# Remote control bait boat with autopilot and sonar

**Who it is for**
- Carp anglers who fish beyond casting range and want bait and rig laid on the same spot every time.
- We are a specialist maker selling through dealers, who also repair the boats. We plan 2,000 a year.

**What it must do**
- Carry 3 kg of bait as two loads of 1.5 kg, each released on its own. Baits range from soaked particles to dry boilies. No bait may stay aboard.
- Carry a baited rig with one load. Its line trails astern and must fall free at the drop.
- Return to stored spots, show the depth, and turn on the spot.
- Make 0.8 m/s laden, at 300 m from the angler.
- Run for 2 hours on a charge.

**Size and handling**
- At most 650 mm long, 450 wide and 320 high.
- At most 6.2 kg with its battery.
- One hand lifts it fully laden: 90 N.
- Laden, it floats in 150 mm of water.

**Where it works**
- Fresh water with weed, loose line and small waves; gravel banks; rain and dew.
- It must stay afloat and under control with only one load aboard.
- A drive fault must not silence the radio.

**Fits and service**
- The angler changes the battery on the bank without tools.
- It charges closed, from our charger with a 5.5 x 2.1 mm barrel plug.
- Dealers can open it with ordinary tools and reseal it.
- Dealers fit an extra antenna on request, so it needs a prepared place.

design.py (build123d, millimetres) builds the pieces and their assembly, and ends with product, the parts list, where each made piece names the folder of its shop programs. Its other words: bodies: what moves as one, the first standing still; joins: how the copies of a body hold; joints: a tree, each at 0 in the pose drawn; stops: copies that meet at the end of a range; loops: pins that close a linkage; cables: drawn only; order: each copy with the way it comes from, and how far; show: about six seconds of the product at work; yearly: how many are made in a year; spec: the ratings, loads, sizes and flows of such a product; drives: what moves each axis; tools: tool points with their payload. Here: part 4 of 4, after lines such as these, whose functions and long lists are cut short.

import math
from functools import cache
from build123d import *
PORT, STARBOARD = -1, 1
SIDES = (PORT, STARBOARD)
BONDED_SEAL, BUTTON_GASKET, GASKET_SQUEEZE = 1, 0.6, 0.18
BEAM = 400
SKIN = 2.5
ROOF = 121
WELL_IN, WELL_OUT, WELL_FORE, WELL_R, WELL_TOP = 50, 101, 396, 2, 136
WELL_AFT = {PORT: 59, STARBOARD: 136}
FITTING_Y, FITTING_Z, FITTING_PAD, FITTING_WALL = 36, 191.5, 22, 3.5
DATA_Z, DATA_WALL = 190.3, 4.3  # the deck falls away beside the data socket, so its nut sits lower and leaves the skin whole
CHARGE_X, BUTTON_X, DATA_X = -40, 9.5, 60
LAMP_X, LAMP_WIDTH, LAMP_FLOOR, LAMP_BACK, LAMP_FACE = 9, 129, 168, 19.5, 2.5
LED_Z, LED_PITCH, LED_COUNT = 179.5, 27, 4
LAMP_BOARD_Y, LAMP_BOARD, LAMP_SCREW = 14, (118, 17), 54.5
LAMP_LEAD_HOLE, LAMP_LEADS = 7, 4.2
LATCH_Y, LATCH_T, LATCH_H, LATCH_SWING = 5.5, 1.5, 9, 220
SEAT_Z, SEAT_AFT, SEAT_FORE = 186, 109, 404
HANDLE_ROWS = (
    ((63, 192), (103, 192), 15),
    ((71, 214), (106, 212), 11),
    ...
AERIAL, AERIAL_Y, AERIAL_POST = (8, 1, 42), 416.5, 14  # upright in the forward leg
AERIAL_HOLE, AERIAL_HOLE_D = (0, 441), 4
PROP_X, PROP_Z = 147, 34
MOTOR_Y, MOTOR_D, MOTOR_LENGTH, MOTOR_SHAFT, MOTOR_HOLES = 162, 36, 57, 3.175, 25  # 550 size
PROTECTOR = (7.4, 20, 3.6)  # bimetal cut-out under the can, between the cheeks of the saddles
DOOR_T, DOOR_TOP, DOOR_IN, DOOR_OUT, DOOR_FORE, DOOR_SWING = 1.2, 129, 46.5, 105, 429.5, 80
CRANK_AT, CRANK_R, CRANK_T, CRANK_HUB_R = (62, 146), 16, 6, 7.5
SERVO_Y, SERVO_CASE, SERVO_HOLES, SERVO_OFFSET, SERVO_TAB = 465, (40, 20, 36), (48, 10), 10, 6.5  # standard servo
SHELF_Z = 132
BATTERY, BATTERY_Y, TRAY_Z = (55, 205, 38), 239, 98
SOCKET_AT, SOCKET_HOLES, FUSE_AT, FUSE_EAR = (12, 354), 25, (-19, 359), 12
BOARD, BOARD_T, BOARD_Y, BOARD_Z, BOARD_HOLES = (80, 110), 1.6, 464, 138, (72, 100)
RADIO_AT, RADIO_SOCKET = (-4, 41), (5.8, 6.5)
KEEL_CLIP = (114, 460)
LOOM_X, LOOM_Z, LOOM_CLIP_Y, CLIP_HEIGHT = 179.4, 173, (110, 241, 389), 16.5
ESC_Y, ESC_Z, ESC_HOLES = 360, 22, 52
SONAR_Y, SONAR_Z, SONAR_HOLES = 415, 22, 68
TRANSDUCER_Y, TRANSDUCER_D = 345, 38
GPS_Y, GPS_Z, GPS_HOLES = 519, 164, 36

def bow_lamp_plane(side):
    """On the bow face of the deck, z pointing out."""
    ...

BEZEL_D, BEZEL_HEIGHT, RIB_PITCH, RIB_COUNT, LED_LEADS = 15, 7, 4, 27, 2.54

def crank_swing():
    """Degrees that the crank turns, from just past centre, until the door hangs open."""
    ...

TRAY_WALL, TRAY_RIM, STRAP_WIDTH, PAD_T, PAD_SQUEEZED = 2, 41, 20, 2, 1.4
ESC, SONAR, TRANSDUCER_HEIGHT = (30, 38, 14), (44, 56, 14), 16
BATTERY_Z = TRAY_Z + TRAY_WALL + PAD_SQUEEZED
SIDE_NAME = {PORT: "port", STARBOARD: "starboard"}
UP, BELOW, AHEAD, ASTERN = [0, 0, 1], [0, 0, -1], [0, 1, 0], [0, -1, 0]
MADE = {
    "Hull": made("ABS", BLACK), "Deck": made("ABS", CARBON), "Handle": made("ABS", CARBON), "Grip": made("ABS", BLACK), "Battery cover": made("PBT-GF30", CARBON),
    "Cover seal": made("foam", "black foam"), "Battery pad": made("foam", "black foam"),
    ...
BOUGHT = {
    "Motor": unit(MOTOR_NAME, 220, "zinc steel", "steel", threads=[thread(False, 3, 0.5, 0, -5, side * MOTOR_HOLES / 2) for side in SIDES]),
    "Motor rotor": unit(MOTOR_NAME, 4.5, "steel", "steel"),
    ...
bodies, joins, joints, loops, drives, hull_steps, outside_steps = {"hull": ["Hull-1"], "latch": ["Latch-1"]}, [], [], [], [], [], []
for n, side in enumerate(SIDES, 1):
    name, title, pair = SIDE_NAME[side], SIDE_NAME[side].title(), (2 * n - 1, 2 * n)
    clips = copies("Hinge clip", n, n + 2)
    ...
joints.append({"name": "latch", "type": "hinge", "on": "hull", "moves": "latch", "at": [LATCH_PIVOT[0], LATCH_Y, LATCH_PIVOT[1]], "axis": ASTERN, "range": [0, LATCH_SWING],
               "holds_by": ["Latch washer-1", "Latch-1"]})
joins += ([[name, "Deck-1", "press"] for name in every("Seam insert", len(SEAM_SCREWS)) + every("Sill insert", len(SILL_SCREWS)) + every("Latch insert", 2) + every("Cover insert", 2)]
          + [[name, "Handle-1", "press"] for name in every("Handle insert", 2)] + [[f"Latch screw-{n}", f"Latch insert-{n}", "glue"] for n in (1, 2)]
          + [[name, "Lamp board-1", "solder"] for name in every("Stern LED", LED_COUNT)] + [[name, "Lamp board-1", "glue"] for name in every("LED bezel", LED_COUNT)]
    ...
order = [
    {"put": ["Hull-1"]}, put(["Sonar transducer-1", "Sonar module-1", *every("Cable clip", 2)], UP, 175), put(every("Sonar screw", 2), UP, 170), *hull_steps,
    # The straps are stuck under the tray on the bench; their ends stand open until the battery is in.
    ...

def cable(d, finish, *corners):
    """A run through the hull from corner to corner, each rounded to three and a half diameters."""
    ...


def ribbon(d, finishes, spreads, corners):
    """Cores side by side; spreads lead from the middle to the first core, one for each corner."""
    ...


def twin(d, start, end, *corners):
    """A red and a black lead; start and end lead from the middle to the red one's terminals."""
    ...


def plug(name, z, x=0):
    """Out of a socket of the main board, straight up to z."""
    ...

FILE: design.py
def keel_run(side, x, layer):
    """Over the crank shaft, through a clip, down the keel and into the speed controller; the cables lie in three layers."""
    y, high, low, shift = KEEL_CLIP[1], layer_z(layer), ROOF + SKIN + 4 + 3.1 * layer, 2 * layer
    corners = [(50, y, high), (76 + shift, y, high), (92 + shift, y, low), (133 + shift, y, low), (PROP_X + x, 436, low), (PROP_X + x, 408, ESC_Z + 7), (PROP_X + x, ESC_Y + ESC[1] / 2, ESC_Z + 7)]
    return [(side * u, v, w) for u, v, w in corners]


def layer_z(layer):
    return 166 + 3.1 * layer


# Rails; every branch has a resettable fuse of its own on the main board, so that a fault in one leaves radio and autopilot alive
#   battery    3S lithium-ion pack with protection, 11.1 V, 40 A fuse: 4 mm2 through the XT60 and the fuse to the main board
#   switched   11.1 V behind relay K1 (40 A): 9 A running, 39 A with all drives stalled; the push button carries the coil (F1, 0.5 A), so it stops every drive
#   servo      6 V 5 A from step-down converter U1 (F5, 3 A);  logic  3.3 V 2 A from its own converter U2 (F6, 0.75 A)
#   charging   12.6 V 2 A from the deck socket, through F2 (3 A) straight to the battery rail
# Loads and inputs
#   motors     4 A each, 18 A stalled: each has a fuse (F3, F4: 7 A), a shunt, an XT30 (30 A peak), 1.5 mm2 leads and a 40 A speed controller, with pulses by a three-core lead.
#              Fuse and shunt lie ahead of the speed controller, so the controller divides the shunt's current by the duty that it sets, and stops a motor
#              that carries over 6.5 A for a second. Behind that, a bimetal cut-out on each can lies in the motor's own lead: it opens at 75 C at any duty, and resets when cool
#   servos     2 A each stalled, 4 A together, with their own feedback: three-core leads on the servo rail.
#              The doors shut slowly and in turn, which asks 0.1 N m; at 0.35 N m, read on shunt R18, the controller opens that door again and tries anew
#   sonar      F7 (0.3 A) and serial line by a four-core cable; coaxial cable to its transducer
#   GPS        logic rail, serial line and the compass's I2C by a six-core cable; the gyro sits on the main board
#   radio      module U5 on the main board, coaxial cable to the upright aerial; its serial line also serves the data socket
#   lamps      F8 (0.2 A), transistor Q1 for the stern and Q2 for the bow; 0.25 mm2 twin leads
# Charge socket, button, stern lamp and data socket share one loom, which is clipped to the deck and ends in one keyed ten-pin plug.
# All leads from the deck have a loop, so that it is plugged in and unplugged 150 above the hull.
RED_LEAD, BLACK_LEAD, GREY_LEAD, ORANGE_LEAD = "#c0281e rubber", "black rubber", "grey rubber", "#d8782a rubber"
XT60_POLE, XT30_POLE, XH_POLE, SHELF_TOP, MAIN_LEAD = 3.6, 2.5, 1.25, SHELF_Z + TRAY_WALL, 4.2
PLUS_X, MINUS_X, FUSE_Z, FUSE_FORE = SOCKET_AT[0] - XT60_POLE, SOCKET_AT[0] + XT60_POLE, SHELF_TOP + 12, FUSE_AT[1] + 5.5
RADIO_SPOT = (RADIO_AT[0] + RADIO_SOCKET[0], BOARD_Y + RADIO_AT[1] + RADIO_SOCKET[1])
ESC_AFT, MOTOR_END, PROTECTOR_Z = ESC_Y - ESC[1] / 2, MOTOR_Y + MOTOR_LENGTH, PROP_Z - (MOTOR_D + PROTECTOR[2]) / 2
LOOM_END = (110, 66, 156)  # where the loom's sleeve ends and its cores part
cables = [
    *(cable(MAIN_LEAD, finish, (x, 318, BATTERY_Z + BATTERY[2]), (x, 318, 172), (x, SOCKET_AT[1], 172), (x, SOCKET_AT[1], SHELF_TOP + 20)) for x, finish in ((PLUS_X, RED_LEAD), (MINUS_X, BLACK_LEAD))),
    cable(MAIN_LEAD, RED_LEAD, (PLUS_X, SOCKET_AT[1], SHELF_TOP - 12), (PLUS_X, SOCKET_AT[1], 104), (FUSE_AT[0] + 5, 396, 104), (FUSE_AT[0] + 5, 396, FUSE_Z), (FUSE_AT[0] + 5, FUSE_FORE, FUSE_Z)),
    cable(MAIN_LEAD, RED_LEAD, *plug("battery", 173, XT60_POLE), (FUSE_AT[0] - 2, 392, 173), (FUSE_AT[0] - 5, 376, FUSE_Z), (FUSE_AT[0] - 5, FUSE_FORE, FUSE_Z)),
    cable(MAIN_LEAD, BLACK_LEAD, *plug("battery", 179, -XT60_POLE), (MINUS_X, 398, 179), (MINUS_X, 398, 102), (MINUS_X, SOCKET_AT[1], 102), (MINUS_X, SOCKET_AT[1], SHELF_TOP - 12)),
    cable(4.5, BLACK_LEAD, *plug("stern loom", 168), (95, 512, 168), (128, 502, 134), (166, 464, 134), (LOOM_X, 420, LOOM_Z - 0.5), (LOOM_X, 74, LOOM_Z - 0.5), (140, 66, 156), LOOM_END),
    *ribbon(1.6, (RED_LEAD, BLACK_LEAD), [(0, 0.8, 0)] * 2 + [(2, 0, 0)] * 2, [LOOM_END, (0, 66, 156), (CHARGE_X, FITTING_Y, 156), (CHARGE_X, FITTING_Y, FITTING_Z - 16)]),
    *ribbon(1.3, (RED_LEAD, BLACK_LEAD), [(0, 0.7, 0)] * 2 + [(3.5, 0, 0)] * 2, [LOOM_END, (40, 62, 153), (BUTTON_X, FITTING_Y, 153), (BUTTON_X, FITTING_Y, FITTING_Z + BUTTON_GASKET - 28)]),
    *twin(1.1, (0, 0.6, 0), (LAMP_LEADS / 2, 0, 0), LOOM_END, (40, 30, 149), (LAMP_X, 25.5, 149), (LAMP_X, 25.5, LED_Z), (LAMP_X, LAMP_BOARD_Y + BOARD_T, LED_Z)),
    cable(3, BLACK_LEAD, LOOM_END, (DATA_X, FITTING_Y, 160), (DATA_X, FITTING_Y, DATA_Z - 13)),
    cable(3, GREY_LEAD, *plug("sonar", 162), (24, 392, 162), (24, 392, 80), (10, SONAR_Y + 15, 60), (10, SONAR_Y + 15, SONAR_Z + SONAR[2])),
    cable(3, BLACK_LEAD, (0, TRANSDUCER_Y, SKIN + TRANSDUCER_HEIGHT + 5), (0, TRANSDUCER_Y, 56), (-10, SONAR_Y - 15, 56), (-10, SONAR_Y - 15, SONAR_Z + SONAR[2])),
    cable(2.4, GREY_LEAD, *plug("GPS", 172), (-112, 490, 172), (-122, 502, 136), (-62, 514, 136), (-42, 512, 166), (-18, 488, 164), (-3, 488, 160), (-3, GPS_Y - 13.5, 160)),
    cable(1.2, BLACK_LEAD, (*RADIO_SPOT, BOARD_Z + BOARD_T), (*RADIO_SPOT, 148), (22, 496, 150), (22, 476, 168), (14, 452, 168), (4, 452, 168), (4, 482, 168), (-6, 482, 168), (-6, 452, 168),
          (-16, 452, 168), (-16, 478, 168), (-16, 478, 177), (0, 452, 175), (*AERIAL_HOLE, 175), (*AERIAL_HOLE, 193), (0, AERIAL_Y + 7, SEAT_Z + AERIAL[2] / 2), (0, AERIAL_Y + AERIAL[1] / 2, SEAT_Z + AERIAL[2] / 2)),
]
for side in SIDES:
    name, lamp = SIDE_NAME[side], bow_lamp_plane(side)
    for pole, finish, layer in zip(SIDES, (BLACK_LEAD, RED_LEAD), (2, 1)):
        cables.append(cable(2.8, finish, *plug(f"{name} power", layer_z(layer), side * pole * XT30_POLE), *keel_run(side, pole * 9, layer)))
    # From the speed controller the black lead goes straight to the motor, and the red one by way of the cut-out.
    cables += [cable(2.8, finish, *((side * (PROP_X + x), y, z) for x, y, z in corners)) for finish, corners in (
        (BLACK_LEAD, [(-9, ESC_AFT, ESC_Z + 7), (-9, 310, ESC_Z + 7), (-14, 250, PROP_Z), (-14, MOTOR_END + 7, PROP_Z)]),
        (RED_LEAD, [(9, ESC_AFT, ESC_Z + 7), (9, 320, ESC_Z + 7), (-1.8, 265, PROTECTOR_Z), (-1.8, MOTOR_END, PROTECTOR_Z)]),
        (RED_LEAD, [(1.8, MOTOR_END, PROTECTOR_Z), (1.8, 242, PROTECTOR_Z), (14, 242, PROP_Z), (14, MOTOR_END + 7, PROP_Z)]))]
    cables += [cable(1.8, GREY_LEAD, *plug(f"{name} signal", layer_z(0)), *keel_run(side, 0, 0)),
               *ribbon(1.3, (RED_LEAD, BLACK_LEAD, ORANGE_LEAD), [(0, side * 2 * XH_POLE, 0), (0, side * 2 * XH_POLE, -side * 1.4)] + [(0, 0, -side * 1.4)] * 3,
                       [*plug(f"{name} servo", 160), (side * 39, 484, 160), (side * 43, 495, CRANK_AT[1]), (side * (CRANK_AT[0] - SERVO_OFFSET), 495, CRANK_AT[1])]),
               *ribbon(1.3, (RED_LEAD, BLACK_LEAD), [(0, side * XH_POLE, 0) if side == PORT else (-XH_POLE, 0, 0)] * 2 + [(0, side * XH_POLE, 0)] * 3 + [lamp.x_dir * -LED_LEADS / 2] * 3,
                       [*plug(f"{name} bow lamp", 161), (side * 100, 521, 161), (side * 112, 482, 140), (side * 146, 470, 152), (side * 140, 488, 166), lamp.offset(-24).origin, lamp.offset(-10.6).origin])]

product = {
    "name": "Three-keel bait boat with autopilot and sonar",
    "yearly": 2000,
    "pieces": {**{name: {"folder": name.lower().replace(" ", "_"), **piece} for name, piece in MADE.items()}, **BOUGHT},
    "bodies": bodies,
    "joins": joins,
    "joints": joints,
    "loops": loops,
    "stops": [{"joint": "latch", "at": 0, "between": ["Latch-1", "Latch screw-2"]}, {"joint": "latch", "at": LATCH_SWING, "between": ["Latch-1", "Deck-1"]}],
    "drives": drives,
    # Level full, the hoppers hold 1.8 and 1.4 litres: their rating is that of soaked particle bait, and dry boilies fill them at some 1.2 and 1 kg.
    "tools": [{"on": f"{SIDE_NAME[side].title()} door-1", "at": [side * (WELL_IN + WELL_OUT) / 2, (WELL_AFT[side] + WELL_FORE) / 2, DOOR_TOP], "payload_kg": 1.5} for side in SIDES],
    "cables": cables,
    "order": order,
    "show": [
        {"light": True, "seconds": 0.3},
        {"move": {"port propeller": 1440, "starboard propeller": 1440}, "seconds": 1.8, "steady": True},
        {"move": {"port propeller": 1080, "starboard propeller": 1800}, "seconds": 0.6, "steady": True},
        {"move": {"port crank": crank_swing()}, "seconds": 0.8},
        {"move": {"starboard crank": crank_swing()}, "seconds": 0.8},
        {"move": {"port crank": 0, "starboard crank": 0}, "seconds": 0.8},
        {"move": {"port propeller": 2160, "starboard propeller": 2880}, "seconds": 1.2, "steady": True},
    ],
    "spec": {"grams": 5600, "size": [BEAM, None, None], "volts": 11.1, "watts": 95, "run_hours": 2,
             "loads": [{"on": "Grip-1", "newtons": 90, "way": UP, "at": [0, HANDLE_ROWS[7][1][0], HANDLE_ROWS[7][1][1]]}]},
}
